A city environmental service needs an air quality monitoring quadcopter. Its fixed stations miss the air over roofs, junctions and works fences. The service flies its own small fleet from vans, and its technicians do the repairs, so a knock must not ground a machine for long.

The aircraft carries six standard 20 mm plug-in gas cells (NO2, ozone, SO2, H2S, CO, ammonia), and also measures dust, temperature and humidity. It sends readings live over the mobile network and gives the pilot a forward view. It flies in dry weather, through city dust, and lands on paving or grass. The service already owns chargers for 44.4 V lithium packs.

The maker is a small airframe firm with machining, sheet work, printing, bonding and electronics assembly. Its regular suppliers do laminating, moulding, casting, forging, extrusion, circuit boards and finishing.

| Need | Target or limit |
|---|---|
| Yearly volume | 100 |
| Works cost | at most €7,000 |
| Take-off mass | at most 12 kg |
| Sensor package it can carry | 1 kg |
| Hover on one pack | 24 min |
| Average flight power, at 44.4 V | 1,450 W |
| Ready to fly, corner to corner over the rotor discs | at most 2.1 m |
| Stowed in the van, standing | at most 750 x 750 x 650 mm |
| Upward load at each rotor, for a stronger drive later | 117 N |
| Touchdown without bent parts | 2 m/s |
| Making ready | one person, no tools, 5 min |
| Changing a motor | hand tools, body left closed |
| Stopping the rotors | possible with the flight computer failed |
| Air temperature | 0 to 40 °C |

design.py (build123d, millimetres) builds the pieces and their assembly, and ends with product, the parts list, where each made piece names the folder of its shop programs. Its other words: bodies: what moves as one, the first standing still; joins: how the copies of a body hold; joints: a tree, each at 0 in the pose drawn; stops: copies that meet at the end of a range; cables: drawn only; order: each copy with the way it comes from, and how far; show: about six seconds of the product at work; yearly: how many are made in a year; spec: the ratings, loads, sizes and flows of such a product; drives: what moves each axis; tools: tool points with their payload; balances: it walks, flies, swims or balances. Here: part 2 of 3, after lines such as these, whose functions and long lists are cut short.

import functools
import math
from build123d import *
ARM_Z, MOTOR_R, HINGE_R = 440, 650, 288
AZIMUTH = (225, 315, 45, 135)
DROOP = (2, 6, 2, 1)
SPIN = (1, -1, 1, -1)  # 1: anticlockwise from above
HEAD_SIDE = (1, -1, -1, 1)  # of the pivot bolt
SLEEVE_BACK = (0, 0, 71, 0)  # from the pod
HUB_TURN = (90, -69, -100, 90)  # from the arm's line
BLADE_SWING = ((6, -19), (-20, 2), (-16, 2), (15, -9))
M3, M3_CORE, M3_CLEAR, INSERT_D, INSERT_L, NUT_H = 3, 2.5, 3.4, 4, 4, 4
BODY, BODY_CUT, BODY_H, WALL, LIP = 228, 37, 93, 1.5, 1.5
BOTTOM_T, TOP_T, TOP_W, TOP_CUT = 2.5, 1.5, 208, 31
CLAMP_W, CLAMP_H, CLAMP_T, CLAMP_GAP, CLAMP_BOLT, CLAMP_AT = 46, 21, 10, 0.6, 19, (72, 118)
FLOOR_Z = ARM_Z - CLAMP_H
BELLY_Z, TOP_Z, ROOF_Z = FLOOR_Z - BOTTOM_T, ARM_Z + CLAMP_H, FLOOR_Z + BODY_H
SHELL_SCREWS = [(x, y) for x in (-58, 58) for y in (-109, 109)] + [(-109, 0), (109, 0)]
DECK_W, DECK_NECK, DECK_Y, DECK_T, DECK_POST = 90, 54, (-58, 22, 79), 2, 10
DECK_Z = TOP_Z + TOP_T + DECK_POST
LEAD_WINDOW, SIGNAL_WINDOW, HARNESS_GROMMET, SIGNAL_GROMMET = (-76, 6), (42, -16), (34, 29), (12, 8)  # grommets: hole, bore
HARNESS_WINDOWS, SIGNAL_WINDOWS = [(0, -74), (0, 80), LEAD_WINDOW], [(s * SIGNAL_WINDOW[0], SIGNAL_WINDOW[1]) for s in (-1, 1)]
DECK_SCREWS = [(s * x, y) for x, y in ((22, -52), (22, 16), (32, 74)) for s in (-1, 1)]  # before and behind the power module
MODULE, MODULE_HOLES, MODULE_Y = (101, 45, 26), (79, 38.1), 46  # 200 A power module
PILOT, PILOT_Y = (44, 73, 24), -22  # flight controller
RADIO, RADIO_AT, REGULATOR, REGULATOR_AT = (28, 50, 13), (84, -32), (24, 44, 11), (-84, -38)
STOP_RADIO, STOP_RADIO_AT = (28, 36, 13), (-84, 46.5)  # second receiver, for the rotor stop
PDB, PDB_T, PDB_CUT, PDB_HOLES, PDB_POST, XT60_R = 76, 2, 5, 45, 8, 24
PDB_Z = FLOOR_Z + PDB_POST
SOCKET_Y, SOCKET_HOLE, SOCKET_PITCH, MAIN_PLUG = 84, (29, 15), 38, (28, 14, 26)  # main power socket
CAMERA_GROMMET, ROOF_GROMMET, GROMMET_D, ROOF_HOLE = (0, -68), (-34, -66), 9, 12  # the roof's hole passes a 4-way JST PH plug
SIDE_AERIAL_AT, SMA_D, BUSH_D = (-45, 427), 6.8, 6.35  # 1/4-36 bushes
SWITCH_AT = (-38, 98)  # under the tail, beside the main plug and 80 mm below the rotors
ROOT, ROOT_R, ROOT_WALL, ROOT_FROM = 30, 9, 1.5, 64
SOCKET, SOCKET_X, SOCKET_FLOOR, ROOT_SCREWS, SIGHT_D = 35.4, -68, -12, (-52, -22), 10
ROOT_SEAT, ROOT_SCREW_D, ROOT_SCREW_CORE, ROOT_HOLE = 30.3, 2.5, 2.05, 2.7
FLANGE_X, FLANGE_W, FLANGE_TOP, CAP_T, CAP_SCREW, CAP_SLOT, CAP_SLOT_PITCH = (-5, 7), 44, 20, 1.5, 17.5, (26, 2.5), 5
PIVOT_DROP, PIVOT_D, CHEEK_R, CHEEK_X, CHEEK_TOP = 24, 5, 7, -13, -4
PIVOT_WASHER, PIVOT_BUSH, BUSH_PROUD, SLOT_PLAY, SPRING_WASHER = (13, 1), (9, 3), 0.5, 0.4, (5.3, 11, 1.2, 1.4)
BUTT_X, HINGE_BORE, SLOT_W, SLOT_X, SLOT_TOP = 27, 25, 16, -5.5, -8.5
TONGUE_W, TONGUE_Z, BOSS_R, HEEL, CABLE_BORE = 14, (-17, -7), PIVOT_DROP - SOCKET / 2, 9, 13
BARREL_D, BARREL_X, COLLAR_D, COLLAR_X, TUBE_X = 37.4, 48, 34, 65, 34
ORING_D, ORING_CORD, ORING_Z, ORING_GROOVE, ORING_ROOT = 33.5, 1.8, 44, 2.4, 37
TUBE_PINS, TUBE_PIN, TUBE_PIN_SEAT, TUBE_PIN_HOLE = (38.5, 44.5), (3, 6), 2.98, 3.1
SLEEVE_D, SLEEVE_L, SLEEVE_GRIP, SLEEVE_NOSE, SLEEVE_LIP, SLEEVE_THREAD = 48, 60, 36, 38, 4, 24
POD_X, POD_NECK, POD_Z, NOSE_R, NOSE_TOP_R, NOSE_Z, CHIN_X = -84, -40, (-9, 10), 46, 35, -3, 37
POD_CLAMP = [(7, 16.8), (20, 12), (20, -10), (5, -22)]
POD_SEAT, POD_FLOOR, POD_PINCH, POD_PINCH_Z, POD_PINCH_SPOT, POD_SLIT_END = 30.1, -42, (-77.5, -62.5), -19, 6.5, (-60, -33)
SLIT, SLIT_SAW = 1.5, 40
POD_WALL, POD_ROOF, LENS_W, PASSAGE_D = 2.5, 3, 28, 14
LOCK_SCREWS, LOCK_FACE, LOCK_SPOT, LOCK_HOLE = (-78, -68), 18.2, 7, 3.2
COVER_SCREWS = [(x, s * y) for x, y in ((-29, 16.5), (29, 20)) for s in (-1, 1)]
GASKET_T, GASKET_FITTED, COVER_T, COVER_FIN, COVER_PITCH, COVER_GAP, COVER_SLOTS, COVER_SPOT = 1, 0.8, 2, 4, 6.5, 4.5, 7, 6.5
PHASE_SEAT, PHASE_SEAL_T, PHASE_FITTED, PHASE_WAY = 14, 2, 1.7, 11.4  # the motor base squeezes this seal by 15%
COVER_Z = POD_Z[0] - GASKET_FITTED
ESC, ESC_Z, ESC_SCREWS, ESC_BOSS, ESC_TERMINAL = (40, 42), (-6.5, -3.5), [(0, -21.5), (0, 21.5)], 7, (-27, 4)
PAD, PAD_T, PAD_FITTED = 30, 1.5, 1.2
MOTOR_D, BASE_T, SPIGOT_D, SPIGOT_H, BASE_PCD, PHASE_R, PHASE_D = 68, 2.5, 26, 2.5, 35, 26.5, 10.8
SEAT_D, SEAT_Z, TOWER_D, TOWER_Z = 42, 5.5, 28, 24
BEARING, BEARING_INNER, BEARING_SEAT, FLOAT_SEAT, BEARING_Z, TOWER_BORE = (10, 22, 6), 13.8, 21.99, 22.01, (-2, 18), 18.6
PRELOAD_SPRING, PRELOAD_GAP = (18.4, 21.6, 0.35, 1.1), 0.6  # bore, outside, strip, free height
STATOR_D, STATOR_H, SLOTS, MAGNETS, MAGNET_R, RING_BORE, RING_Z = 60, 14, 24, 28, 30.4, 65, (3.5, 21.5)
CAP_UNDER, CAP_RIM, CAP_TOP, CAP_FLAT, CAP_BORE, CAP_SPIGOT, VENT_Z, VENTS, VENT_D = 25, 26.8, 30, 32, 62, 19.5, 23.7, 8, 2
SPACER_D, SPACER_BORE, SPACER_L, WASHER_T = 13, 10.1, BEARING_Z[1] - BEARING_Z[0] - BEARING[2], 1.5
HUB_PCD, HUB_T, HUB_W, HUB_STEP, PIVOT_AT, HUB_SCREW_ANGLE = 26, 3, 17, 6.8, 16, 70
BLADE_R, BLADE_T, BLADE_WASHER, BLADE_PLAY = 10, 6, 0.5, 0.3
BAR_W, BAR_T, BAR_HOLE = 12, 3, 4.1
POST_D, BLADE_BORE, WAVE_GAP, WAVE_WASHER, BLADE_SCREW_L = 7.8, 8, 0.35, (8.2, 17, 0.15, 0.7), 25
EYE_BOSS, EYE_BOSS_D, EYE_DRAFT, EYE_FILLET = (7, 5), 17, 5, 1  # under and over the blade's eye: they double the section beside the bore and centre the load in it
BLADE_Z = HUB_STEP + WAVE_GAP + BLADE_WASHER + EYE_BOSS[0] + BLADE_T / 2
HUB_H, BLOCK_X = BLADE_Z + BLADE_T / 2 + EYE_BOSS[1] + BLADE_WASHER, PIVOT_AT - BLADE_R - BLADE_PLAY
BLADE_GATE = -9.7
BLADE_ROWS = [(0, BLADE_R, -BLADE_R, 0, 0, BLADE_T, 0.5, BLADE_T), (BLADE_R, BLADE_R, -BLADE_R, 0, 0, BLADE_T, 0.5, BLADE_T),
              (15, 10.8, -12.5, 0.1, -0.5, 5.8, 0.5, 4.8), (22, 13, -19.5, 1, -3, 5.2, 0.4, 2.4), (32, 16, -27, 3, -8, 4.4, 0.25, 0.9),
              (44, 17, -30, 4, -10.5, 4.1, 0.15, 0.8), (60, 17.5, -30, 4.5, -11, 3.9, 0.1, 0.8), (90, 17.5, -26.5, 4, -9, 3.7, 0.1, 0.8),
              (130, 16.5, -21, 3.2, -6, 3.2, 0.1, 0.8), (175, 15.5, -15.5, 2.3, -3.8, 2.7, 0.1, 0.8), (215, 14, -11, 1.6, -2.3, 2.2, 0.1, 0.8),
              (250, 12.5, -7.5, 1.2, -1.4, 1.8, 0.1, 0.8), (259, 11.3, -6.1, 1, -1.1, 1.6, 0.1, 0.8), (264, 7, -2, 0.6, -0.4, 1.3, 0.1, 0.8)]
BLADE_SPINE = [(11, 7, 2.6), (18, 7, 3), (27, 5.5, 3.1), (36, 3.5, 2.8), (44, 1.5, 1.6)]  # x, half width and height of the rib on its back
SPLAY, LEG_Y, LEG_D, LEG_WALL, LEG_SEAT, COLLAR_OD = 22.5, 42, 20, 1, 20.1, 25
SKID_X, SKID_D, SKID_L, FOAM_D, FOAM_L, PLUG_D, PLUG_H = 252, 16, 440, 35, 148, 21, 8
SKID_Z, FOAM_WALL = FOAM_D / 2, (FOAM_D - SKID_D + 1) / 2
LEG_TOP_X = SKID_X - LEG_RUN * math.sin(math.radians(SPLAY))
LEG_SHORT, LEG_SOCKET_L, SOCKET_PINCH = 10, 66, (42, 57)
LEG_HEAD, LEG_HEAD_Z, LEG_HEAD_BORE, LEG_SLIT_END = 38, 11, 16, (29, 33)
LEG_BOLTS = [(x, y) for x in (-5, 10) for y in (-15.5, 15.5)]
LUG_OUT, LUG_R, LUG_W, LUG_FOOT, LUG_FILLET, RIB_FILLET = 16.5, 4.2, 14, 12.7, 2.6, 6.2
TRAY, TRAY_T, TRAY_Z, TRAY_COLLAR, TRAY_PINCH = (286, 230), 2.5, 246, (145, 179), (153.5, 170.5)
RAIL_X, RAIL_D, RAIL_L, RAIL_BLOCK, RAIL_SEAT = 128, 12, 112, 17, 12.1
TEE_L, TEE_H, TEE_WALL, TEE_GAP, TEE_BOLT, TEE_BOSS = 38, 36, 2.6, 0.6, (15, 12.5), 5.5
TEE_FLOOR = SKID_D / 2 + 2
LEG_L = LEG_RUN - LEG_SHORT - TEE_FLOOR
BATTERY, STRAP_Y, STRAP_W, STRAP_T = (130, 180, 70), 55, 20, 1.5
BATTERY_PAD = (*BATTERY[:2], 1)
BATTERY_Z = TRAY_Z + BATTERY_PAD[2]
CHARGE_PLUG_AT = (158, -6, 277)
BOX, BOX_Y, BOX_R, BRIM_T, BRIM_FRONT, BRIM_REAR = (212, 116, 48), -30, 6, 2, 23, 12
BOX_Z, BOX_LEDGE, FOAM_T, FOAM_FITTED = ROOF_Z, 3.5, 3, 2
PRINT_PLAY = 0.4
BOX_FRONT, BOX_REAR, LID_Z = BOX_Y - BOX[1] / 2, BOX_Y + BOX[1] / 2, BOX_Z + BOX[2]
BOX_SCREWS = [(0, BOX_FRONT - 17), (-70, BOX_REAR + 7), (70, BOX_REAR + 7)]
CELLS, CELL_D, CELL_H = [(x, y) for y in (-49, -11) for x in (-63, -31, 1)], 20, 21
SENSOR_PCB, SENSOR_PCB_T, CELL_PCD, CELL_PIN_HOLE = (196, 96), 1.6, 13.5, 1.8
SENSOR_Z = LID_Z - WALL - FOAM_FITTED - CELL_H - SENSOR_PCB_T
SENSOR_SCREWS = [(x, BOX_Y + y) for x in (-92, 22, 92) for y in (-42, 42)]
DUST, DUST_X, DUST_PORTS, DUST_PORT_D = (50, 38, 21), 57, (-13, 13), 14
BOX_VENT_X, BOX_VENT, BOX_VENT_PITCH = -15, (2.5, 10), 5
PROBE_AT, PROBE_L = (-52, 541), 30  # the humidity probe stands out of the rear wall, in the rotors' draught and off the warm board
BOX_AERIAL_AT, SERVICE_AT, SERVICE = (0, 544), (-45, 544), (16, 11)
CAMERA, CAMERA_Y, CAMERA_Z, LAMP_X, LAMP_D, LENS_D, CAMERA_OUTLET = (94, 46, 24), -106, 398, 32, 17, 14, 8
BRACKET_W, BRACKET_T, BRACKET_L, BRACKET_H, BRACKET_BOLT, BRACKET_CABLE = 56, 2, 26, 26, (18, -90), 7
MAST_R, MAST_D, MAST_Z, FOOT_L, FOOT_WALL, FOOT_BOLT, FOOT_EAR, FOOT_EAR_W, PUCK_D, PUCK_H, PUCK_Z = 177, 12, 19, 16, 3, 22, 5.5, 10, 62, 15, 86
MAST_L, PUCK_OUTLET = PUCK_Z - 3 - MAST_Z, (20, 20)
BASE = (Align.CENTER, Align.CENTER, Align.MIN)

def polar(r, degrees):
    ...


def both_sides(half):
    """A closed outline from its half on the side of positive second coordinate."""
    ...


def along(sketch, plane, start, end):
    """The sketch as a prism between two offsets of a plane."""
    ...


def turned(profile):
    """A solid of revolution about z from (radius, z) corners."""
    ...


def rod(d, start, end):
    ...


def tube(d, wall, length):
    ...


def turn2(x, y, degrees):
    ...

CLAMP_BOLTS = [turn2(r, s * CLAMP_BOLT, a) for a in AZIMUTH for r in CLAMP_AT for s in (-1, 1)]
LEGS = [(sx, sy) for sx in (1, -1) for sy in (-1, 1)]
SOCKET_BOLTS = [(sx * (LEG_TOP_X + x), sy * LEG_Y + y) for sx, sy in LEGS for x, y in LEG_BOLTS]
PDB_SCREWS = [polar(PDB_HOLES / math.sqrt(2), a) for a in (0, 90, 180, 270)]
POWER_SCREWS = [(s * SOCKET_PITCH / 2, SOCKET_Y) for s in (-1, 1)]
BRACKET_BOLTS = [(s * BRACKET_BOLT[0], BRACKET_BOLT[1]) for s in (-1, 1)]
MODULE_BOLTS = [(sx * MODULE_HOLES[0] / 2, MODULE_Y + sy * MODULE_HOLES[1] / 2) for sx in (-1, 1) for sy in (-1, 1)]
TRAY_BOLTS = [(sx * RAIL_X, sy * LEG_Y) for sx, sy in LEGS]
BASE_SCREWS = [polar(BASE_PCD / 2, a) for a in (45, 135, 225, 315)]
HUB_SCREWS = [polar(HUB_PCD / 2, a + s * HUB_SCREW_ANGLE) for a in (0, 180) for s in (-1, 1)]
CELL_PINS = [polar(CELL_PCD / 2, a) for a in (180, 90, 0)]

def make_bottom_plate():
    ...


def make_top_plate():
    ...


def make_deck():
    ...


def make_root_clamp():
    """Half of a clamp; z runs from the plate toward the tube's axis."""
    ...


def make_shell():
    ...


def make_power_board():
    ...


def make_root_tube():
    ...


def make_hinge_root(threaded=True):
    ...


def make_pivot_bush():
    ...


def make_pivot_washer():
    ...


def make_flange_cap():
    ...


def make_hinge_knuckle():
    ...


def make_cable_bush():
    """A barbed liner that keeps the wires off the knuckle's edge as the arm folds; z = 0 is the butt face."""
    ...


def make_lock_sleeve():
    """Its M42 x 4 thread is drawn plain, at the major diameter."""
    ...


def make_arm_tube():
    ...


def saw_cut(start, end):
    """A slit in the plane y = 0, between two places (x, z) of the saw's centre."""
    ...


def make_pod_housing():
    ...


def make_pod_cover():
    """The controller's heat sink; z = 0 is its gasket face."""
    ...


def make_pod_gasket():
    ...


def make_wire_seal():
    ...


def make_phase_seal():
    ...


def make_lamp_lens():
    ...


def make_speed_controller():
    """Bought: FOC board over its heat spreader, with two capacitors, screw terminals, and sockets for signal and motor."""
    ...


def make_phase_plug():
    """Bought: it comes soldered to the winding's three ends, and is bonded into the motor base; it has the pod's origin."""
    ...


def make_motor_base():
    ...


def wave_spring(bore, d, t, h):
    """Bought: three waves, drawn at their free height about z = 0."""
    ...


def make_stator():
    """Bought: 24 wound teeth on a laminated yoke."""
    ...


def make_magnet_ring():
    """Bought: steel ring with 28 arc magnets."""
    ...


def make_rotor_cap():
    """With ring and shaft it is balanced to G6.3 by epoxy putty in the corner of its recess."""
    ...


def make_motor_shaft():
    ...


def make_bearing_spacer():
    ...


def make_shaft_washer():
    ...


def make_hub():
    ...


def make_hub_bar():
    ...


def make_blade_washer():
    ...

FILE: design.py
def blade_row(x):
    """The blade's section at x, on curves that pass through the rows and never overshoot them."""
    rows = BLADE_ROWS
    rates = [[(v - u) / (b[0] - a[0]) for u, v in zip(a, b)] for a, b in zip(rows, rows[1:])]
    slopes = [rates[0], *([2 * p * q / (p + q) if p * q > 0 else 0 for p, q in zip(a, b)] for a, b in zip(rates, rates[1:])), rates[-1]]
    k = max(i for i in range(len(rows) - 1) if rows[i][0] <= x + 1e-9)
    h = rows[k + 1][0] - rows[k][0]
    t = (x - rows[k][0]) / h
    return [(1 + 2 * t) * (1 - t) ** 2 * a + t * (1 - t) ** 2 * h * p + t * t * (3 - 2 * t) * b + t * t * (t - 1) * h * q
            for a, b, p, q in zip(rows[k], rows[k + 1], slopes[k], slopes[k + 1])]


def blade_stations(count=32):
    """Closer together at the root and the tip."""
    first, last = BLADE_R, BLADE_ROWS[-1][0]
    return [first + (last - first) * (k / count - 0.7 * math.sin(2 * math.pi * k / count) / (2 * math.pi)) for k in range(count + 1)]


def aerofoil(x, spin):
    _, y0, y1, z0, z1, thick, under, edge = blade_row(x)
    shares = (0, 0.05, 0.15, 0.3, 0.5, 0.75, 1)
    belly = lambda s: (thick - edge) * s ** 0.65 * (1 - s) / 0.331
    skin = lambda side, part: [Vector(x, spin * (y0 + (y1 - y0) * s), z0 + (z1 - z0) * s + side * (edge / 2 + part * belly(s))) for s in shares]
    back, face, marks = skin(1, 1 - under), skin(-1, under), [s ** 0.75 for s in shares]
    return Wire([Edge.make_spline(back, parameters=marks), Edge.make_line(back[-1], face[-1]),
                 Edge.make_spline(face, parameters=marks), Edge.make_line(face[0], back[0])])


def spine(x, half, high):
    return Wire([Edge.make_three_point_arc((x, -half, 0), (x, 0, high), (x, half, 0)), Edge.make_line((x, half, 0), (x, -half, 0))])


@functools.cache
def blade(spin):
    """Blades are weighed on a moment scale and paired within 3 g mm."""
    with BuildPart() as p:
        with BuildSketch():
            Circle(BLADE_R)
            Rectangle(BLADE_R, 2 * BLADE_R, align=(Align.MIN, Align.CENTER))
            with Locations((BLADE_GATE, 0)):  # a flat for the gate
                Rectangle(BLADE_R, BLADE_R, align=(Align.MAX, Align.CENTER), mode=Mode.SUBTRACT)
        extrude(amount=BLADE_T / 2, both=True)
        for side, boss in zip((-1, 1), EYE_BOSS):
            with BuildSketch(Plane((0, 0, side * BLADE_T / 2), z_dir=(0, 0, -side))):
                Circle(EYE_BOSS_D / 2)
            extrude(amount=-boss, taper=EYE_DRAFT)
        fillet([e for e in p.edges().filter_by(GeomType.CIRCLE) if abs(2 * e.radius - EYE_BOSS_D) < 0.01], EYE_FILLET)
        add(Solid.make_loft([aerofoil(x, spin) for x in blade_stations()]))
        add(Solid.make_loft([spine(*row) for row in BLADE_SPINE]))
        Hole(BLADE_BORE / 2)
    return p.part


def make_blade_ccw():
    return blade(1)


def make_blade_cw():
    with BuildPart() as p:
        add(mirror(blade(1), Plane.XZ, mode=Mode.PRIVATE))
    return p.part


# ---------------------------------------------------------------- landing gear

LEG_PLANE = Plane((0, 0, 0), x_dir=polar(1, SPLAY)[:1] + (0, polar(1, SPLAY)[1]), z_dir=(math.sin(math.radians(SPLAY)), 0, -math.cos(math.radians(SPLAY))))


def on_leg(x, z):
    """A point given level and plumb from the leg's top, in the leg's own x and z."""
    x, z = turn2(x, z, -SPLAY)
    return x, -z


RAIL_AT = (RAIL_X - LEG_TOP_X, TRAY_Z + RAIL_BLOCK / 2 - BELLY_Z)
TRAY_ARM = 37


def collar_plan(arm=0):
    """A collar seen along the leg, with the rib that its lugs are cut from, and the one for an arm on the inner side."""
    with BuildSketch(mode=Mode.PRIVATE) as s:
        Circle(COLLAR_OD / 2)
        Rectangle(LUG_OUT + LUG_R, LUG_W, align=(Align.MIN, Align.CENTER))
        if arm:
            Rectangle(arm, RAIL_BLOCK, align=(Align.MAX, Align.CENTER))
        fillet([v for v in s.vertices() if abs(v.X) < LUG_FOOT and abs(v.Y) > 1], RIB_FILLET)
    return s.sketch


def collar_side(start, end, screws):
    """The same seen from the front: two lugs on the outer side."""
    with BuildSketch(mode=Mode.PRIVATE) as s:
        with Locations((0, start)):
            Rectangle(2 * LUG_FOOT, end - start, align=(Align.CENTER, Align.MIN))
        with Locations(*[(LUG_OUT / 2, z) for z in screws]):
            SlotCenterToCenter(LUG_OUT, 2 * LUG_R)
        fillet([v for v in s.vertices() if abs(v.X - LUG_FOOT) < 0.01 and start + 1 < v.Y < end - 1], LUG_FILLET)
    return s.sketch


def pinch_cuts(start, end, screws):
    """The collar's bore with its lead-in, and the screw holes."""
    r = LEG_SEAT / 2
    return [turned([(0, start), (r, start), (r, end - 0.5), (r + 0.5, end), (0, end)]), *[rod(M3_CLEAR, (LUG_OUT, -LUG_W, z), (LUG_OUT, LUG_W, z)) for z in screws]]


@functools.cache
def make_leg_socket():
    """Its origin is where the leg's axis meets the bottom plate; z runs down the leg."""
    level = LEG_PLANE.location.inverse()
    with BuildSketch() as side:
        add(collar_side(0, LEG_SOCKET_L, SOCKET_PINCH))
        Rectangle(LUG_OUT + LUG_R, LEG_HEAD_Z, align=Align.MIN)
        fillet(side.vertices().sort_by_distance((LUG_FOOT, LEG_HEAD_Z, 0))[0], LUG_FILLET)
    with BuildPart() as p:
        add(along(collar_plan(), Plane.XY, LEG_HEAD_Z, LEG_SOCKET_L))
        add(along(side.sketch, Plane.XZ, -COLLAR_OD, COLLAR_OD), mode=Mode.INTERSECT)
        # Head, cut off level under the plate
        with BuildSketch(Plane.XY.offset(LEG_HEAD_Z)) as head:
            Polygon(*both_sides([(-LUG_FOOT, LEG_HEAD / 2), (LUG_FOOT, LEG_HEAD / 2), (LUG_OUT + LUG_R, LUG_W / 2)]), align=None)
            fillet([v for v in head.vertices() if v.X < LUG_OUT], 3)
        extrude(amount=-2 * LEG_HEAD_Z)
        split(bisect_by=Plane(level), keep=Keep.BOTTOM)
        add([level * rod(M3, (x, y, 0), (x, y, -2 * LEG_HEAD_Z)) for x, y in LEG_BOLTS], mode=Mode.SUBTRACT)
        Hole(LEG_HEAD_BORE / 2)
        add(pinch_cuts(LEG_SHORT, LEG_SOCKET_L, SOCKET_PINCH), mode=Mode.SUBTRACT)
        add(saw_cut((LEG_SLIT_END[0], LEG_SOCKET_L + SLIT_SAW), LEG_SLIT_END), mode=Mode.SUBTRACT)
    return p.part


@functools.cache
def make_tray_clamp():
    """It has the leg socket's origin and axes."""
    (start, end), (x, z), half = TRAY_COLLAR, RAIL_AT, RAIL_BLOCK / 2
    with BuildSketch() as side:
        add(collar_side(start, end, TRAY_PINCH))
        with Locations(Pos(*on_leg(x, z)) * Rot(0, 0, SPLAY) * Pos(-half, 0)):
            RectangleRounded(2 * RAIL_BLOCK, RAIL_BLOCK, 3, align=(Align.MIN, Align.CENTER))
        fillet(side.vertices().sort_by_distance((-LUG_FOOT, (start + end) / 2, 0))[0], LUG_FILLET)
    with BuildPart() as p:
        add(along(collar_plan(TRAY_ARM), Plane.XY, start, end))
        add(along(side.sketch, Plane.XZ, -COLLAR_OD, COLLAR_OD), mode=Mode.INTERSECT)
        add(pinch_cuts(start, end, TRAY_PINCH), mode=Mode.SUBTRACT)
        add(saw_cut((LEG_SLIT_END[0], end + SLIT_SAW), (LEG_SLIT_END[0], start - SLIT_SAW)), mode=Mode.SUBTRACT)
        level = LEG_PLANE.location.inverse()
        add(level * rod(RAIL_SEAT, (x, -RAIL_BLOCK, z), (x, RAIL_BLOCK, z)), mode=Mode.SUBTRACT)
        add(level * rod(M3_CLEAR, (x, 0, z - half), (x, 0, z + half)), mode=Mode.SUBTRACT)
    return p.part


def make_leg():
    """In 7075 the four legs spring back from 23 J, a touchdown at 2 m/s."""
    return tube(LEG_D, LEG_WALL, LEG_L)


def make_skid():
    return tube(SKID_D, LEG_WALL, SKID_L)


def make_foam_sleeve():
    return tube(FOAM_D, FOAM_WALL, FOAM_L)


def make_tray_rail():
    with BuildPart() as p:
        add(tube(RAIL_D, LEG_WALL, RAIL_L))
        add([rod(M3_CLEAR, (0, -RAIL_D, RAIL_L / 2 + s * LEG_Y), (0, RAIL_D, RAIL_L / 2 + s * LEG_Y)) for s in (-1, 1)], mode=Mode.SUBTRACT)
    return p.part


def tee_hollow():
    """The seats of skid (along x) and leg (along y)."""
    r, ledge = LEG_D / 2, LEG_D / 2 - LEG_WALL
    socket = turned([(0, 0), (SKID_D / 2 - 1, 0), (ledge, SKID_D / 2 - 1), (ledge, TEE_FLOOR - 0.1), (r, TEE_FLOOR), (r, TEE_H + 1), (0, TEE_H + 1)])
    return [rod(SKID_D, (-TEE_L, 0, 0), (TEE_L, 0, 0)), Rot(-90, 0, 0) * socket]


def make_skid_joint():
    """Half of a tee; z = 0 is the plane of both tubes."""
    bx, by = TEE_BOLT
    with BuildPart() as p:
        add(rod(SKID_D + 2 * TEE_WALL, (-TEE_L, 0, 0), (TEE_L, 0, 0)))
        add(Rot(-90, 0, 0) * turned([(0, 0), (SKID_D / 2 + TEE_WALL - 1, 0), (LEG_D / 2 + TEE_WALL, SKID_D / 2 - 1), (LEG_D / 2 + TEE_WALL, TEE_H + 1), (0, TEE_H + 1)]))
        with BuildSketch():
            Polygon(*[(x, y) for y, x in both_sides([(0, bx + 4), (by + 3, bx + 4), (TEE_H - 6, LEG_D / 2)])], align=None)
        extrude(amount=TEE_WALL, dir=(0, 0, 1))
        with Locations((-bx, by), (bx, by)):
            Cone(3.9, 3.7, TEE_BOSS, align=BASE)
        # Ends with 1.5 degrees of draft
        with BuildSketch(Plane.XY.offset(TEE_GAP / 2)):
            with Locations((0, TEE_H)):
                Rectangle(TEE_L + 1, 2 * TEE_H, align=(Align.CENTER, Align.MAX))
        extrude(amount=LEG_D, taper=1.5, mode=Mode.INTERSECT)
        add(tee_hollow(), mode=Mode.SUBTRACT)
        with Locations((-bx, by, TEE_BOSS), (bx, by, TEE_BOSS)):
            Cone(3, 3.3, LEG_D, align=BASE, mode=Mode.SUBTRACT)
        with Locations((-bx, by), (bx, by)):
            Hole(M3_CLEAR / 2)
    return p.part


def make_tray():
    with BuildPart() as p:
        with BuildSketch():
            RectangleRounded(*TRAY, 2)
            with Locations(*TRAY_BOLTS):
                Circle(M3_CLEAR / 2, mode=Mode.SUBTRACT)
            with GridLocations(BATTERY[0] + 5, 2 * STRAP_Y, 2, 2):
                SlotOverall(STRAP_W + 7, 5, rotation=90, mode=Mode.SUBTRACT)
        extrude(amount=TRAY_T)
    return p.part


def make_battery_pad():
    """Keeps the strapped battery off the carbon tray, and from sliding fore and aft."""
    with BuildPart() as p:
        with BuildSketch():
            RectangleRounded(*BATTERY_PAD[:2], 3)
        extrude(amount=BATTERY_PAD[2])
    return p.part


# ---------------------------------------------------------------- sensor box

def box_plan(inset=0):
    with BuildSketch() as s:
        with Locations((0, BOX_Y)):
            RectangleRounded(BOX[0] - 2 * inset, BOX[1] - 2 * inset, max(BOX_R - inset, 1))
    return s.sketch


def box_brim():
    x = BOX[0] / 2 - BOX_R
    with BuildSketch() as s:
        add(box_plan())
        Polygon((-x, BOX_FRONT), (BRIM_FRONT - x, BOX_FRONT - BRIM_FRONT), (x - BRIM_FRONT, BOX_FRONT - BRIM_FRONT), (x, BOX_FRONT),
                (x, BOX_REAR), (x - BRIM_REAR, BOX_REAR + BRIM_REAR), (BRIM_REAR - x, BOX_REAR + BRIM_REAR), (-x, BOX_REAR), align=None)
        with Locations(*BOX_SCREWS):
            Circle(M3_CLEAR / 2, mode=Mode.SUBTRACT)
    return s.sketch


def make_sensor_box():
    h, board = BOX[2], SENSOR_Z + SENSOR_PCB_T - BOX_Z
    with BuildPart() as p:
        extrude(box_plan(), h)
        fillet(p.edges().group_by(Axis.Z)[-1], 3)
        extrude(box_brim(), BRIM_T)
        with BuildPart(mode=Mode.SUBTRACT) as room:
            extrude(box_plan(WALL), h - WALL)
            fillet(room.edges().group_by(Axis.Z)[-1], 3 - WALL)
        # The walls stand on the shell, and the gasket lies under a ledge
        with BuildSketch(Plane.XY.offset(FOAM_FITTED)):
            add(box_plan(WALL / 2))
            add(box_plan(WALL + BOX_LEDGE), mode=Mode.SUBTRACT)
        extrude(amount=WALL, dir=(0, 0, 1))
        with Locations((BOX_VENT_X, BOX_REAR, board + BOX_VENT[1] / 2)), GridLocations(BOX_VENT_PITCH, 1, 4, 1):  # vents
            Box(BOX_VENT[0], 4 * WALL, BOX_VENT[1], mode=Mode.SUBTRACT)
        x, z = PROBE_AT
        add(rod(SMA_D, (x, BOX_REAR - 3, z - BOX_Z), (x, BOX_REAR, z - BOX_Z)), mode=Mode.SUBTRACT)
        add([rod(CELL_D, (x, y, h - 3), (x, y, h)) for x, y in CELLS], mode=Mode.SUBTRACT)
        for x, y in SENSOR_SCREWS:
            add(rod(8, (x, y, board), (x, y, h - 1)))
            add(rod(INSERT_D, (x, y, board), (x, y, board + 6)), mode=Mode.SUBTRACT)
        for x in DUST_PORTS:
            z = board + DUST[2] / 2
            add(rod(DUST_PORT_D, (DUST_X + x, BOX_REAR - 3, z), (DUST_X + x, BOX_REAR, z)), mode=Mode.SUBTRACT)
        y, z = BOX_AERIAL_AT
        add(rod(SMA_D, (BOX[0] / 2 - 3, y, z - BOX_Z), (BOX[0] / 2, y, z - BOX_Z)), mode=Mode.SUBTRACT)  # SMA bulkhead
        with Locations((BOX[0] / 2, SERVICE_AT[0], SERVICE_AT[1] - BOX_Z)):
            Box(6, SERVICE[0] - 2 + PRINT_PLAY, SERVICE[1] - 2 + PRINT_PLAY, mode=Mode.SUBTRACT)
    return p.part


def make_box_gasket():
    with BuildPart() as p:
        with BuildSketch():
            add(box_plan(WALL))
            add(box_plan(WALL + BOX_LEDGE), mode=Mode.SUBTRACT)
        extrude(amount=FOAM_T)
    return p.part


def make_cell_gasket():
    (x0, y0), (x1, y1) = CELLS[0], CELLS[-1]
    with BuildPart() as p:
        with BuildSketch():
            with Locations(((x0 + x1) / 2, (y0 + y1) / 2)):
                RectangleRounded(x1 - x0 + 28, y1 - y0 + 28, 6)
            with Locations(*CELLS):
                Circle(CELL_D / 2 - 2.5, mode=Mode.SUBTRACT)
        extrude(amount=FOAM_T)
    return p.part


def make_sensor_board():
    with BuildPart() as p:
        with BuildSketch():
            with Locations((0, BOX_Y)):
                Rectangle(*SENSOR_PCB)
            chamfer(vertices(), 2)
            with Locations(*SENSOR_SCREWS):
                Circle(1.6, mode=Mode.SUBTRACT)
            with Locations(*CELLS), Locations(*CELL_PINS):
                Circle(CELL_PIN_HOLE / 2, mode=Mode.SUBTRACT)
        extrude(amount=SENSOR_PCB_T)
    return p.part


# ---------------------------------------------------------------- camera bracket and mast

def make_camera_bracket():
    """Its origin is the outer corner of the bend."""
    t = BRACKET_T
    with BuildPart() as p:
        with BuildSketch(Plane.YZ) as side:
            Polygon((0, 0), (0, -BRACKET_H), (t, -BRACKET_H), (t, -t), (BRACKET_L, -t), (BRACKET_L, 0), align=None)
            fillet(side.vertices().sort_by_distance((0, 0, 0))[0], 2 * t)
            fillet(side.vertices().sort_by_distance((t, -t, 0))[0], t)
        extrude(amount=BRACKET_W / 2, both=True)
        for x, y in BRACKET_BOLTS:
            add(rod(M3_CLEAR, (x, y - CAMERA_Y, -t), (x, y - CAMERA_Y, 0)), mode=Mode.SUBTRACT)
            add(rod(M3_CLEAR, (x, 0, CAMERA_Z - BELLY_Z), (x, t, CAMERA_Z - BELLY_Z)), mode=Mode.SUBTRACT)
        add(rod(BRACKET_CABLE, (0, 0, CAMERA_Z - BELLY_Z), (0, t, CAMERA_Z - BELLY_Z)), mode=Mode.SUBTRACT)
    return p.part


def mast_clamp():
    """The upper half of a clamp round the root tube."""
    with BuildPart(mode=Mode.PRIVATE) as p:
        with BuildSketch(Plane.YZ):
            RectangleRounded(ROOT + 2 * FOOT_WALL, ROOT + 2 * FOOT_WALL, ROOT_R + FOOT_WALL)
        extrude(amount=FOOT_L / 2, both=True)
        with BuildSketch():
            SlotCenterToCenter(2 * FOOT_BOLT, FOOT_EAR_W, rotation=90)
        extrude(amount=FOOT_EAR)
        split(bisect_by=Plane.XY.offset(CLAMP_GAP / 2))
        with BuildSketch(Plane.YZ):
            RectangleRounded(ROOT - 0.1, ROOT - 0.1, ROOT_R - 0.05)  # the thin halves spring onto the tube
        extrude(amount=FOOT_L, both=True, mode=Mode.SUBTRACT)
        with Locations((0, -FOOT_BOLT), (0, FOOT_BOLT)):
            Hole(M3_CLEAR / 2)
    return p.part


def make_mast_strap():
    with BuildPart() as p:
        add(mast_clamp())
    return p.part


def make_mast_foot():
    with BuildPart() as p:
        add(mast_clamp())
        # Flat shoulders that taper to the ears' width, and end square beside the sunk screws
        with BuildSketch(Plane.XY.offset(FOOT_EAR)):
            Polygon(*both_sides([(-FOOT_L / 2, 6), (-FOOT_EAR_W / 2, FOOT_BOLT), (FOOT_EAR_W / 2, FOOT_BOLT), (FOOT_L / 2, 6)]), align=None)
        extrude(amount=ROOT / 2 + FOOT_WALL - FOOT_EAR)
        with BuildSketch(Plane.YZ):
            RectangleRounded(ROOT - 0.1, ROOT - 0.1, ROOT_R - 0.05)
        extrude(amount=FOOT_L, both=True, mode=Mode.SUBTRACT)
        with BuildSketch(Plane.XY.offset(FOOT_EAR)):
            with Locations((0, -FOOT_BOLT - 3), (0, FOOT_BOLT + 3)):
                SlotCenterToCenter(6, 6.2, rotation=90)
        extrude(amount=ROOT, mode=Mode.SUBTRACT)
        add(rod(MAST_D + 4, (0, 0, ROOT / 2 + 1), (0, 0, MAST_Z + 14)))
        add(rod(MAST_D + PRINT_PLAY, (0, 0, MAST_Z), (0, 0, MAST_Z + 14)), mode=Mode.SUBTRACT)
    return p.part


def make_mast():
    return tube(MAST_D, LEG_WALL, MAST_L)


def make_antenna_seat():
    """z = 0 is the face under the antenna."""
    r = (MAST_D + PRINT_PLAY) / 2
    with BuildPart() as p:
        add(turned([(0, 0), (PUCK_D / 2 - 6, 0), (PUCK_D / 2 - 6, -2.5), (r + 4, -3), (r + 1.8, -6), (r + 1.8, -13), (r, -13), (r, -3), (0, -3)]))
    return p.part


# ---------------------------------------------------------------- bought units

def make_satellite_antenna():
    r = PUCK_D / 2
    with BuildPart() as p:
        add(turned([(0, 0), (r - 5, 0), (r, 4), (r, 7), (r - 8, PUCK_H - 1), (r - 9, PUCK_H - 1), (r - 9, PUCK_H - 1.6), (r - 10, PUCK_H - 1.6),
                    (r - 10, PUCK_H - 0.6), (0, PUCK_H)]))
        fillet([e for e in p.edges().filter_by(GeomType.CIRCLE) if e.radius > r - 0.1], 2.5)
        add(rod(6, (*PUCK_OUTLET, -1), (*PUCK_OUTLET, 6)))  # cable outlet
        add(rod(2, (5, 5, PUCK_H - 1), (5, 5, PUCK_H)), mode=Mode.SUBTRACT)  # status lamp
    return p.part


def make_camera():
    """Its origin is the middle of its back; it looks along -y."""
    w, d, h = CAMERA
    with BuildPart() as p:
        with BuildSketch(Plane.XZ) as face:
            RectangleRounded(w, h - 3, 9)
            with Locations((0, 4)):
                Trapezoid(w - 36, h - 5, 65)
        extrude(amount=d)
        chamfer(p.faces().sort_by(Axis.Y)[0].edges(), 1.5)
        add([rod(LAMP_D, (s * LAMP_X, 2 - d, 0), (s * LAMP_X, -d, 0)) for s in (-1, 1)], mode=Mode.SUBTRACT)
        add(rod(LENS_D, (0, -d, -1), (0, -d - 9, -1)))
        add(rod(BRACKET_CABLE - 0.6, (0, 0, 0), (0, CAMERA_OUTLET, 0)))  # cable outlet
        add(rod(LENS_D - 4, (0, -d - 8, -1), (0, -d - 9, -1)), mode=Mode.SUBTRACT)
        add([rod(M3, (x, 0, 0), (x, -6, 0)) for x, _ in BRACKET_BOLTS], mode=Mode.SUBTRACT)
    return p.part


def make_camera_lamp():
    with BuildPart() as p:
        Cylinder(LAMP_D / 2 - 0.05, 3.5, align=BASE)
        fillet(p.edges().sort_by(Axis.Z)[-1], 1.4)
    return p.part


def battery_window():
    with BuildSketch() as s:
        RectangleRounded(BATTERY[0] - 20, BATTERY[2] - 14, 14)
        Ellipse(BATTERY[0] * 0.62, BATTERY[2] / 2 - 8, mode=Mode.INTERSECT)
    return s.sketch


def make_battery():
    w, d, h = BATTERY
    with BuildPart() as p:
        Box(w, d, h, align=BASE)
        fillet(p.edges(), 3)
        for s in (-1, 1):  # the shrink wrap ends round both end plates
            add(Pos(0, 0, h / 2) * along(battery_window(), Plane.XZ, s * d / 2 - 1, s * d / 2 + 1), mode=Mode.SUBTRACT)
    return p.part


def make_battery_end():
    with BuildPart() as p:
        extrude(battery_window(), 0.6)
    return p.part


def make_battery_strap():
    w, h = BATTERY[0], BATTERY[2] + BATTERY_PAD[2] + TRAY_T
    with BuildPart() as p:
        with BuildSketch(Plane.XZ):
            RectangleRounded(w + 2 * STRAP_T, h + 2 * STRAP_T, 1 + STRAP_T)
            Rectangle(w, h, mode=Mode.SUBTRACT)
        extrude(amount=STRAP_W / 2, both=True)
    return p.part


def make_charge_plug():
    with BuildPart() as p:
        with BuildSketch(Plane.YZ) as face:
            Rectangle(20, 10)
            chamfer(face.vertices().group_by(Axis.X)[-1], 3)
        extrude(amount=10, both=True)
        add([rod(4.5, (2, s * 5, 0), (10, s * 5, 0)) for s in (-1, 1)], mode=Mode.SUBTRACT)
    return p.part


def make_power_socket():
    """Panel socket; z = 0 is the plate's underside."""
    with BuildPart() as p:
        with BuildSketch():
            SlotOverall(SOCKET_PITCH + 9, SOCKET_HOLE[1] + 4)
        extrude(amount=-3)
        with BuildSketch():
            RectangleRounded(SOCKET_HOLE[0] - 0.3, SOCKET_HOLE[1] - 0.3, 2.5)
        extrude(amount=16)
        with Locations((-SOCKET_PITCH / 2, 0), (SOCKET_PITCH / 2, 0)):
            Hole(M3_CLEAR / 2)
        with BuildSketch(Plane.XY.offset(-3)):
            SlotOverall(MAIN_PLUG[0] - 3, MAIN_PLUG[1] - 3)
        extrude(amount=11, mode=Mode.SUBTRACT)
    return p.part


def make_battery_plug():
    with BuildPart() as p:
        add(DOWN * cased(MAIN_PLUG))
        with BuildSketch():
            SlotOverall(MAIN_PLUG[0] - 2.96, MAIN_PLUG[1] - 2.96)
        extrude(amount=10)
    return p.part


def cased(size, r=2):
    with BuildPart() as p:
        Box(*size, align=BASE)
        fillet(p.edges().filter_by(Axis.Z), r)
        chamfer(p.edges().group_by(Axis.Z)[-1], 0.6)
    return p.part


def make_arm_plug():
    """XT60 board socket with the arm's plug in it; x runs outward."""
    with BuildPart() as p:
        with BuildSketch(Plane.YZ) as face:
            Rectangle(15.6, 8.2, align=(Align.CENTER, Align.MIN))
            chamfer(face.vertices().group_by(Axis.X)[-1], 2.5)
        extrude(amount=26)
        with Locations((20, 0, 8.2)):
            Box(8, 9, 1, mode=Mode.SUBTRACT)
    return p.part


def make_power_module():
    w, d, h = MODULE
    with BuildPart() as p:
        add(cased((w, d - 15, h)))
        add(cased((w - 12, d, 3)))
        with Locations((0, 0, h)), GridLocations(6, 1, 12, 1):
            Box(3, d, 6, mode=Mode.SUBTRACT)
        with GridLocations(*MODULE_HOLES, 2, 2):
            Hole(1.6)
    return p.part


def make_flight_controller():
    w, d, h = PILOT
    with BuildPart() as p:
        add(cased((w, d, h - 9)))
        add(cased((32, 39, h)))
        with Locations((0, 0, h - 9)), GridLocations(13, d - 16, 3, 2):
            Box(10, 4.5, 6, mode=Mode.SUBTRACT)
    return p.part


def make_dust_counter():
    with BuildPart() as p:
        add(cased(DUST))
        add([rod(DUST_PORT_D - 2, (x, DUST[1] / 2 - 5, DUST[2] / 2), (x, DUST[1] / 2, DUST[2] / 2)) for x in DUST_PORTS], mode=Mode.SUBTRACT)
    return p.part


def make_gas_cell():
    """A 20 mm cell on its socket."""
    r = CELL_D / 2
    return turned([(0, 0), (r - 1, 0), (r - 1, CELL_H - 16.6), (r, CELL_H - 16.6), (r, CELL_H), (r - 3, CELL_H), (r - 3, CELL_H - 0.6), (0, CELL_H - 0.6)])


def make_humidity_probe():
    """Sensor under a sintered cap, on a plastic stem; z = 0 is the wall's outer face."""
    return turned([(0, -6), (BUSH_D / 2, -6), (BUSH_D / 2, 0), (5, 0), (5, 2), (3, 2), (3, PROBE_L - 12), (4.5, PROBE_L - 12), (4.5, PROBE_L - 1), (3.5, PROBE_L), (0, PROBE_L)])


def aerial(below, above, foot_d, tip_d):
    """An SMA elbow aerial on its bulkhead; x = 0 is the wall's outer face."""
    with BuildPart() as p:
        add([rod(BUSH_D, (-6, 0, 0), (0, 0, 0)), rod(9, (0, 0, 0), (3, 0, 0)), rod(5, (0, 0, 0), (9, 0, 0))])
        add(Pos(9, 0, 0) * turned([(0, -below), (foot_d / 2 - 1, -below), (foot_d / 2, 1 - below), (foot_d / 2, 4), (tip_d / 2, above - 1), (tip_d / 2 - 1, above), (0, above)]))
    return p.part


def make_service_plug():
    w, h = SERVICE
    with BuildPart() as p:
        Box(12, w, h, align=(Align.MIN, Align.CENTER, Align.CENTER))
        Box(6, w - 2, h - 2, align=(Align.MAX, Align.CENTER, Align.CENTER))
        for k in range(4):
            y = (k - 1.5) * 3.81
            add([rod(2.6, (8, y, h / 2 - 2), (8, y, h / 2)), rod(2.6, (9, y, -2), (12, y, -2))], mode=Mode.SUBTRACT)
    return p.part

def make_end_cap():
    with BuildPart() as p:
        Cylinder(PLUG_D / 2, PLUG_H, align=BASE)
        fillet(p.edges().sort_by(Axis.Z)[-1], 5)
        r = SKID_D / 2 - LEG_WALL
        add(turned([(0, 0), (r - 0.5, 0), *[corner for z in (-3, -6, -9) for corner in ((r - 0.5, z), (r + 0.4, z), (r - 0.5, z - 2))], (0, -11)]))  # barbs
    return p.part


def grommet(t, d, bore=5):
    r = d / 2
    return turned([(bore / 2, -1.5), (r - 0.2, -1.5), (r + 1, -0.3), (r + 1, 0), (r, 0), (r, t), (r + 2, t), (r + 2, t + 1.5), (bore / 2, t + 1.5)])


def make_arming_button():
    return turned([(0, -14), (2.5, -14), (2.5, -6), (BUSH_D / 2, -6), (BUSH_D / 2, 0), (5.5, 0), (5.5, 2), (3.5, 2), (3.5, 5), (0, 5)])


# ---------------------------------------------------------------- standard parts

def screw(d, length, head_d, head_h, key, domed=False):
    with BuildPart() as p:
        add(turned([(0, -length), (d / 2, -length), (d / 2, 0), (head_d / 2, 0), (head_d / 2, head_h * (0.2 if domed else 0.9)),
                    *([(head_d * 0.4, head_h * 0.68), (key * 0.62, head_h)] if domed else [(head_d * 0.45, head_h)]), (0, head_h)]))
        with BuildSketch(Plane.XY.offset(head_h)):
            RegularPolygon(key / 2, 6, major_radius=False)
        extrude(amount=-0.55 * head_h, mode=Mode.SUBTRACT)
    return p.part


def cap_screw(length):
    return screw(M3, length, 5.5, 3, 2.5)


def button_screw(length, d=M3):
    return screw(d, length, 1.9 * d, 0.55 * d, {2.5: 1.5, 3: 2, 4: 2.5, 5: 3}[d], domed=True)


def hexagon(d, across, h, collar=0):
    with BuildPart() as p:
        with BuildSketch():
            RegularPolygon(across / 2, 6, major_radius=False)
        extrude(amount=h)
        if collar:
            Cylinder(across / 2 - 0.2, collar, align=BASE)
        Hole(d / 2)
    return p.part


def make_spring_washer():
    bore, d, t, h = SPRING_WASHER
    return turned([(d / 2, 0), (d / 2, t), (bore / 2 + 0.5, h), (bore / 2, h), (bore / 2, h - t), (d / 2 - 0.5, 0)])


def make_tube_pin():
    d, length = TUBE_PIN
    return turned([(0, 0), (d / 2 - 0.3, 0), (d / 2, 0.3), (d / 2, length - 0.3), (d / 2 - 0.3, length), (0, length)])


def make_o_ring():
    with BuildPart() as p:
        Torus((ORING_D + ORING_CORD) / 2, ORING_CORD / 2)
    return p.part


# ---------------------------------------------------------------- places

ARMS = range(4)
ROOTS = [Pos(0, 0, ARM_Z) * Rot(0, 0, a) for a in AZIMUTH]
HINGES = [root * Pos(HINGE_R, 0, 0) for root in ROOTS]
FOLDS = [hinge * Pos(0, 0, -PIVOT_DROP) * Rot(0, droop, 0) * Pos(0, 0, PIVOT_DROP) for hinge, droop in zip(HINGES, DROOP)]
PODS = [fold * Pos(MOTOR_R - HINGE_R, 0, 0) for fold in FOLDS]
SLEEVES = [pod * Pos(POD_X - SLEEVE_L - back, 0, 0) * Plane.YZ.location for pod, back in zip(PODS, SLEEVE_BACK)]
MOTORS = [pod * Pos(0, 0, POD_Z[1]) for pod in PODS]
ROTORS = [motor * Rot(0, 0, turn) for motor, turn in zip(MOTORS, HUB_TURN)]
HUBS = [rotor * Pos(0, 0, CAP_TOP) for rotor in ROTORS]
PIVOTS = [hub * Rot(0, 0, a) * Pos(PIVOT_AT, 0, 0) for hub in HUBS for a in (0, 180)]
BLADES = [pivot * Pos(0, 0, BLADE_Z) * Rot(0, 0, BLADE_SWING[k // 2][k % 2]) for k, pivot in enumerate(PIVOTS)]
LEG_TOPS = [Pos(sx * LEG_TOP_X, sy * LEG_Y, BELLY_Z) * Rot(0, 0, 90 - 90 * sx) for sx, sy in LEGS]
LEG_AXES = [top * LEG_PLANE.location for top in LEG_TOPS]
TEES = [Pos(sx * SKID_X, sy * LEG_Y, SKID_Z) * Rot(0, -sx * SPLAY, 0) * Rot(0, 0, 90 * sx) * Rot(90, 0, 0) for sx, sy in LEGS]
MAST = ROOTS[0] * Pos(MAST_R, 0, 0)
DOWN, TO_X, TO_FRONT, TO_REAR = Rot(180, 0, 0), Plane.YZ.location, Rot(90, 0, 0), Rot(-90, 0, 0)


def spot(place, *xyz):
    return [round(v, 3) for v in (place * Pos(*xyz)).position]


def way(place, *xyz):
    return [round(v, 5) for v in (place * Pos(*xyz)).position - place.position]


def on_pivot(i, side, out):
    return HINGES[i] * Pos(0, 0, -PIVOT_DROP) * Rot(-90 * side, 0, 0) * Pos(0, 0, out)


def pivot_end(i, side):
    return on_pivot(i, side, FLANGE_W / 2 + (BUSH_PROUD if side > 0 else SPRING_WASHER[3]))


def pinch_spots(stations):
    return [Pos(spot(axis, LUG_OUT, 0, s)) * Rot(-90 * sy, 0, 0) for axis, (_, sy) in zip(LEG_AXES, LEGS) for s in stations]


if __name__ == "__main__":
    m3 = {length: cap_screw(length) for length in (8, 12, 16, 20, 25, 55)}
    b3 = {length: button_screw(length) for length in (5, 6, 8, 10, 20)}
    nut, insert = hexagon(M3, 5.5, 2.4, NUT_H), turned([(M3 / 2, -INSERT_L), (INSERT_D / 2, -INSERT_L), (INSERT_D / 2, 0), (M3 / 2, 0)])

    def each(piece, places):
        return [place * piece for place in places]

    def on_plate(points, z, turn=Rot(0, 0, 0)):
        return [Pos(x, y, z) * turn for x, y in points]

    assembly = Compound(children=[
        Pos(0, 0, BELLY_Z) * make_bottom_plate(),  # Bottom plate-1
        Pos(0, 0, TOP_Z) * make_top_plate(),  # Top plate-1
        *each(make_root_clamp(), [root * Pos(r, 0, 0) * Rot(a, 0, 0) * Pos(0, 0, -CLAMP_H) for a in (0, 180) for root in ROOTS for r in CLAMP_AT]),  # Root clamp
        *each(m3[55], on_plate(CLAMP_BOLTS, TOP_Z + TOP_T)),  # Clamp bolt
        *each(nut, on_plate(CLAMP_BOLTS, BELLY_Z, DOWN)),  # Clamp nut
        Pos(0, 0, FLOOR_Z) * make_shell(),  # Shell-1
        *each(insert, on_plate(SHELL_SCREWS, FLOOR_Z, DOWN) + on_plate(BOX_SCREWS, ROOF_Z) + on_plate(SENSOR_SCREWS, SENSOR_Z + SENSOR_PCB_T, DOWN)),  # Insert
        *each(b3[8], on_plate(SHELL_SCREWS, BELLY_Z, DOWN)),  # Shell screw

        *each(make_root_tube(), [root * Pos(ROOT_FROM, 0, 0) for root in ROOTS]),  # Root tube
        *each(make_hinge_root(), HINGES),  # Hinge root
        *each(button_screw(5, ROOT_SCREW_D), [h * Rot(a, 0, 0) * Pos(x, 0, SOCKET / 2) for h in HINGES for a in (0, 90, -90) for x in ROOT_SCREWS]),  # Root screw
        *each(make_flange_cap(), [h * Pos(sum(FLANGE_X) / 2, 0, FLANGE_TOP) for h in HINGES]),  # Flange cap
        *each(b3[6], [h * Pos(sum(FLANGE_X) / 2, s * CAP_SCREW, FLANGE_TOP + CAP_T) for h in HINGES for s in (-1, 1)]),  # Cap screw
        *each(button_screw(55, PIVOT_D), [pivot_end(i, HEAD_SIDE[i]) for i in ARMS]),  # Pivot bolt
        *each(hexagon(PIVOT_D, 8, 4.7, 6.2), [pivot_end(i, -HEAD_SIDE[i]) for i in ARMS]),  # Pivot nut
        *each(make_pivot_washer(), [on_pivot(i, side, TONGUE_W / 2) for i in ARMS for side in (-1, 1)]),  # Pivot washer
        *each(make_pivot_bush(), [on_pivot(i, 1, SLOT_W / 2) for i in ARMS]),  # Pivot bush
        *each(make_spring_washer(), [on_pivot(i, -1, FLANGE_W / 2) for i in ARMS]),  # Spring washer
        *each(make_hinge_knuckle(), FOLDS),  # Hinge knuckle
        *each(make_cable_bush(), [fold * Pos(BUTT_X, 0, 0) * TO_X for fold in FOLDS]),  # Cable bush
        *each(make_o_ring(), [sleeve * Pos(0, 0, ORING_Z) for sleeve in SLEEVES]),  # O-ring
        *each(make_arm_tube(), [fold * Pos(TUBE_X, 0, 0) for fold in FOLDS]),  # Arm tube
        *each(make_tube_pin(), [fold * Pos(x, 0, 0.1 - BARREL_D / 2) for fold in FOLDS for x in TUBE_PINS]),  # Tube pin
        *each(make_lock_sleeve(), SLEEVES),  # Lock sleeve

        *each(make_pod_housing(), PODS),  # Pod housing
        *each(b3[5], [pod * Rot(a, 0, 0) * Pos(x, 0, LOCK_FACE) for pod in PODS for a in (90, -90) for x in LOCK_SCREWS]),  # Lock screw
        *each(m3[12], [pod * Pos(x, POD_CLAMP[-1][0], POD_PINCH_Z) * TO_REAR for pod in PODS for x in POD_PINCH]),  # Pod screw
        *each(make_wire_seal(), [pod * Pos(POD_NECK + 0.5, 0, 0) * TO_X for pod in PODS]),  # Wire seal
        *each(make_phase_seal(), [motor * Pos(PHASE_R, 0, -(PHASE_FITTED + PHASE_SEAL_T) / 2) for motor in MOTORS]),  # Phase seal
        *each(make_lamp_lens(), [pod * Pos(0, 0, POD_Z[0]) for pod in PODS]),  # Lamp lens
        *each(make_pod_gasket(), [pod * Pos(0, 0, (COVER_Z + POD_Z[0] - GASKET_T) / 2) for pod in PODS]),  # Pod gasket
        *each(make_pod_cover(), [pod * Pos(0, 0, COVER_Z) for pod in PODS]),  # Pod cover
        *each(make_speed_controller(), PODS),  # Speed controller
        *each(b3[8], [pod * Pos(x, y, ESC_Z[0]) * DOWN for pod in PODS for x, y in ESC_SCREWS]),  # Controller screw
        *each(Box(PAD, PAD, PAD_T, align=BASE), [pod * Pos(0, 0, COVER_Z) for pod in PODS]),  # Thermal pad
        *each(m3[8], [pod * Pos(x, y, COVER_Z - COVER_T) * DOWN for pod in PODS for x, y in COVER_SCREWS]),  # Cover screw
        *each(make_motor_base(), MOTORS),  # Motor base
        *each(m3[8], [motor * Pos(x, y, -POD_ROOF) * DOWN for motor in MOTORS for x, y in BASE_SCREWS]),  # Motor screw
        *each(make_stator(), [motor * Pos(0, 0, SEAT_Z) for motor in MOTORS]),  # Stator
        *each(make_phase_plug(), PODS),  # Phase plug
        *each(wave_spring(*PRELOAD_SPRING), [motor * Pos(0, 0, BEARING_Z[1] - PRELOAD_GAP / 2) for motor in MOTORS]),  # Preload spring
        *each(tube(BEARING[1], 3.8, BEARING[2]), [motor * Pos(0, 0, z) for motor in MOTORS for z in BEARING_Z]),  # Bearing outer ring
        *each(tube(BEARING_INNER, (BEARING_INNER - BEARING[0]) / 2, BEARING[2]), [rotor * Pos(0, 0, z) for rotor in ROTORS for z in BEARING_Z]),  # Bearing inner ring
        *each(make_bearing_spacer(), [rotor * Pos(0, 0, BEARING_Z[0] + BEARING[2]) for rotor in ROTORS]),  # Bearing spacer
        *each(tube(13, 1.45, CAP_UNDER - TOWER_Z), [rotor * Pos(0, 0, TOWER_Z) for rotor in ROTORS]),  # Shim
        *each(make_motor_shaft(), ROTORS),  # Motor shaft
        *each(make_shaft_washer(), [rotor * Pos(0, 0, BEARING_Z[0] - WASHER_T) for rotor in ROTORS]),  # Shaft washer
        *each(button_screw(8, 4), [rotor * Pos(0, 0, BEARING_Z[0] - WASHER_T) * DOWN for rotor in ROTORS]),  # Shaft screw
        *each(make_magnet_ring(), [rotor * Pos(0, 0, RING_Z[0]) for rotor in ROTORS]),  # Magnet ring
        *each(make_rotor_cap(), ROTORS),  # Rotor cap

        *each(make_hub(), HUBS),  # Hub
        *each(m3[8], [hub * Pos(x, y, HUB_T) for hub in HUBS for x, y in HUB_SCREWS]),  # Hub screw
        *each(wave_spring(*WAVE_WASHER), [pivot * Pos(0, 0, HUB_STEP + WAVE_GAP / 2) for pivot in PIVOTS]),  # Wave washer
        *each(make_blade_washer(), [pivot * Pos(0, 0, z) for pivot in PIVOTS for z in (HUB_STEP + WAVE_GAP, HUB_H - BLADE_WASHER)]),  # Blade washer
        *each(make_blade_ccw(), [place for k, place in enumerate(BLADES) if SPIN[k // 2] > 0]),  # Blade CCW
        *each(make_blade_cw(), [place for k, place in enumerate(BLADES) if SPIN[k // 2] < 0]),  # Blade CW
        *each(make_hub_bar(), [hub * Pos(0, 0, HUB_H) for hub in HUBS]),  # Hub bar
        *each(screw(4, BLADE_SCREW_L, 7, 4, 3), [pivot * Pos(0, 0, HUB_H + BAR_T) for pivot in PIVOTS]),  # Blade screw

        *each(make_leg_socket(), LEG_AXES),  # Leg socket
        *each(m3[8], on_plate(SOCKET_BOLTS, FLOOR_Z)),  # Socket bolt
        *each(make_leg(), [axis * Pos(0, 0, LEG_SHORT) for axis in LEG_AXES]),  # Leg
        *each(make_tray_clamp(), LEG_AXES),  # Tray clamp
        *each(m3[20], [at * Pos(0, 0, LUG_W / 2) for at in pinch_spots(SOCKET_PINCH) + pinch_spots(TRAY_PINCH)]),  # Pinch bolt
        *each(nut, [at * DOWN * Pos(0, 0, LUG_W / 2) for at in pinch_spots(SOCKET_PINCH) + pinch_spots(TRAY_PINCH)]),  # Pinch nut
        *each(make_tray_rail(), [Pos(s * RAIL_X, RAIL_L / 2, TRAY_Z + RAIL_BLOCK / 2) * TO_FRONT for s in (1, -1)]),  # Tray rail
        Pos(0, 0, TRAY_Z - TRAY_T) * make_tray(),  # Tray-1
        *each(m3[25], on_plate(TRAY_BOLTS, TRAY_Z - TRAY_T, DOWN)),  # Tray bolt
        *each(nut, on_plate(TRAY_BOLTS, TRAY_Z + RAIL_BLOCK)),  # Tray nut
        *each(make_skid_joint(), [tee * Rot(0, a, 0) for tee in TEES for a in (0, 180)]),  # Skid joint
        *each(m3[16], [tee * Pos(s * TEE_BOLT[0], TEE_BOLT[1], TEE_BOSS) for tee in TEES for s in (-1, 1)]),  # Skid bolt
        *each(nut, [tee * Pos(s * TEE_BOLT[0], TEE_BOLT[1], -TEE_BOSS) * DOWN * Rot(0, 0, 30) for tee in TEES for s in (-1, 1)]),  # Skid nut
        *each(make_skid(), [Pos(s * SKID_X, SKID_L / 2, SKID_Z) * TO_FRONT for s in (1, -1)]),  # Skid
        *each(make_foam_sleeve(), [Pos(sx * SKID_X, sy * SKID_L / 2, SKID_Z) * Rot(90 * sy, 0, 0) for sx, sy in LEGS]),  # Foam sleeve
        *each(make_end_cap(), [Pos(sx * SKID_X, sy * SKID_L / 2, SKID_Z) * Rot(-90 * sy, 0, 0) for sx, sy in LEGS]),  # End cap

        Pos(0, 0, TRAY_Z) * make_battery_pad(),  # Battery pad-1
        Pos(0, 0, BATTERY_Z) * make_battery(),  # Battery-1
        *each(make_battery_end(), [Pos(0, s * (BATTERY[1] / 2 - 1), BATTERY_Z + BATTERY[2] / 2) * Rot(-90 * s, 0, 0) for s in (-1, 1)]),  # Battery end
        *each(make_battery_strap(), [Pos(0, s * STRAP_Y, (BATTERY_Z + BATTERY[2] + TRAY_Z - TRAY_T) / 2) for s in (-1, 1)]),  # Battery strap
        Pos(CHARGE_PLUG_AT) * make_charge_plug(),  # Charge plug-1
        Pos(0, SOCKET_Y, BELLY_Z) * make_power_socket(),  # Power socket-1
        Pos(0, SOCKET_Y, BELLY_Z - 3) * make_battery_plug(),  # Battery plug-1
        *each(m3[12], on_plate(POWER_SCREWS + BRACKET_BOLTS, FLOOR_Z)),  # Belly bolt
        *each(nut, on_plate(POWER_SCREWS, BELLY_Z - 3, DOWN * Rot(0, 0, 30)) + on_plate(BRACKET_BOLTS, BELLY_Z - BRACKET_T, DOWN)),  # Belly nut
        *each(tube(6, 1.4, PDB_POST), on_plate(PDB_SCREWS, FLOOR_Z)),  # Board spacer
        Pos(0, 0, PDB_Z) * Rot(0, 0, 45) * make_power_board(),  # Power board-1
        *each(b3[20], on_plate(PDB_SCREWS, BELLY_Z, DOWN)),  # Board bolt
        *each(nut, on_plate(PDB_SCREWS, PDB_Z + PDB_T)),  # Board nut
        *each(make_arm_plug(), [Rot(0, 0, a) * Pos(XT60_R, 0, PDB_Z + PDB_T) for a in AZIMUTH]),  # Arm plug
        *each(hexagon(M3, 5.5, DECK_POST), on_plate(DECK_SCREWS, TOP_Z + TOP_T)),  # Deck standoff
        Pos(0, 0, DECK_Z) * make_deck(),  # Deck-1
        *each(b3[6], on_plate(DECK_SCREWS, TOP_Z, DOWN)),  # Standoff screw
        *each(b3[6], on_plate(DECK_SCREWS, DECK_Z + DECK_T)),  # Deck screw
        Pos(0, MODULE_Y, DECK_Z + DECK_T) * make_power_module(),  # Power module-1
        *each(b3[10], on_plate(MODULE_BOLTS, DECK_Z + DECK_T + 3)),  # Module screw
        *each(nut, on_plate(MODULE_BOLTS, DECK_Z, DOWN)),  # Module nut
        Pos(0, PILOT_Y, DECK_Z + DECK_T) * cased((PILOT[0] - 10, PILOT[1] - 20, 3)),  # Damping pad-1
        Pos(0, PILOT_Y, DECK_Z + DECK_T + 3) * make_flight_controller(),  # Flight controller-1
        Pos(*RADIO_AT, TOP_Z + TOP_T) * cased(RADIO),  # Radio receiver-1
        Pos(*REGULATOR_AT, TOP_Z + TOP_T) * cased(REGULATOR),  # Regulator-1
        Pos(*STOP_RADIO_AT, TOP_Z + TOP_T) * cased(STOP_RADIO),  # Stop receiver-1
        Pos(BODY / 2, *SIDE_AERIAL_AT) * aerial(5, 39, 8, 8),  # Radio aerial-1
        Pos(*SWITCH_AT, BELLY_Z) * DOWN * make_arming_button(),  # Arming button-1
        Pos(*CAMERA_GROMMET, BELLY_Z) * grommet(BOTTOM_T, GROMMET_D),  # Belly grommet-1
        Pos(*ROOF_GROMMET, ROOF_Z - WALL) * grommet(WALL, ROOF_HOLE),  # Roof grommet-1
        *each(grommet(TOP_T, *HARNESS_GROMMET), on_plate(HARNESS_WINDOWS, TOP_Z)),  # Harness grommet
        *each(grommet(TOP_T, *SIGNAL_GROMMET), on_plate(SIGNAL_WINDOWS, TOP_Z)),  # Signal grommet
        Pos(0, CAMERA_Y, BELLY_Z) * make_camera_bracket(),  # Camera bracket-1
        Pos(0, CAMERA_Y, CAMERA_Z) * make_camera(),  # Camera-1
        *each(make_camera_lamp(), [Pos(s * LAMP_X, CAMERA_Y - CAMERA[1] + 2, CAMERA_Z) * TO_FRONT for s in (-1, 1)]),  # Camera lamp
        *each(b3[6], [Pos(x, CAMERA_Y + BRACKET_T, CAMERA_Z) * TO_REAR for x, _ in BRACKET_BOLTS]),  # Camera screw
        MAST * make_mast_foot(),  # Mast foot-1
        MAST * DOWN * make_mast_strap(),  # Mast strap-1
        *each(m3[16], [MAST * Pos(0, s * FOOT_BOLT, FOOT_EAR) for s in (-1, 1)]),  # Mast bolt
        *each(nut, [MAST * Pos(0, s * FOOT_BOLT, -FOOT_EAR) * DOWN for s in (-1, 1)]),  # Mast nut
        MAST * Pos(0, 0, MAST_Z) * make_mast(),  # Mast-1
        MAST * Pos(0, 0, PUCK_Z) * make_antenna_seat(),  # Antenna seat-1
        MAST * Pos(0, 0, PUCK_Z) * make_satellite_antenna(),  # Satellite antenna-1

        Pos(0, 0, BOX_Z + FOAM_FITTED - FOAM_T) * make_box_gasket(),  # Box gasket-1
        Pos(0, 0, BOX_Z) * make_sensor_box(),  # Sensor box-1
        *each(b3[6], on_plate(BOX_SCREWS, BOX_Z + BRIM_T)),  # Box screw
        Pos(0, 0, LID_Z - WALL - FOAM_T) * make_cell_gasket(),  # Cell gasket-1
        Pos(0, 0, SENSOR_Z) * make_sensor_board(),  # Sensor board-1
        *each(b3[6], on_plate(SENSOR_SCREWS, SENSOR_Z, DOWN)),  # Sensor board screw
        *each(make_gas_cell(), on_plate(CELLS, SENSOR_Z + SENSOR_PCB_T)),  # Gas cell
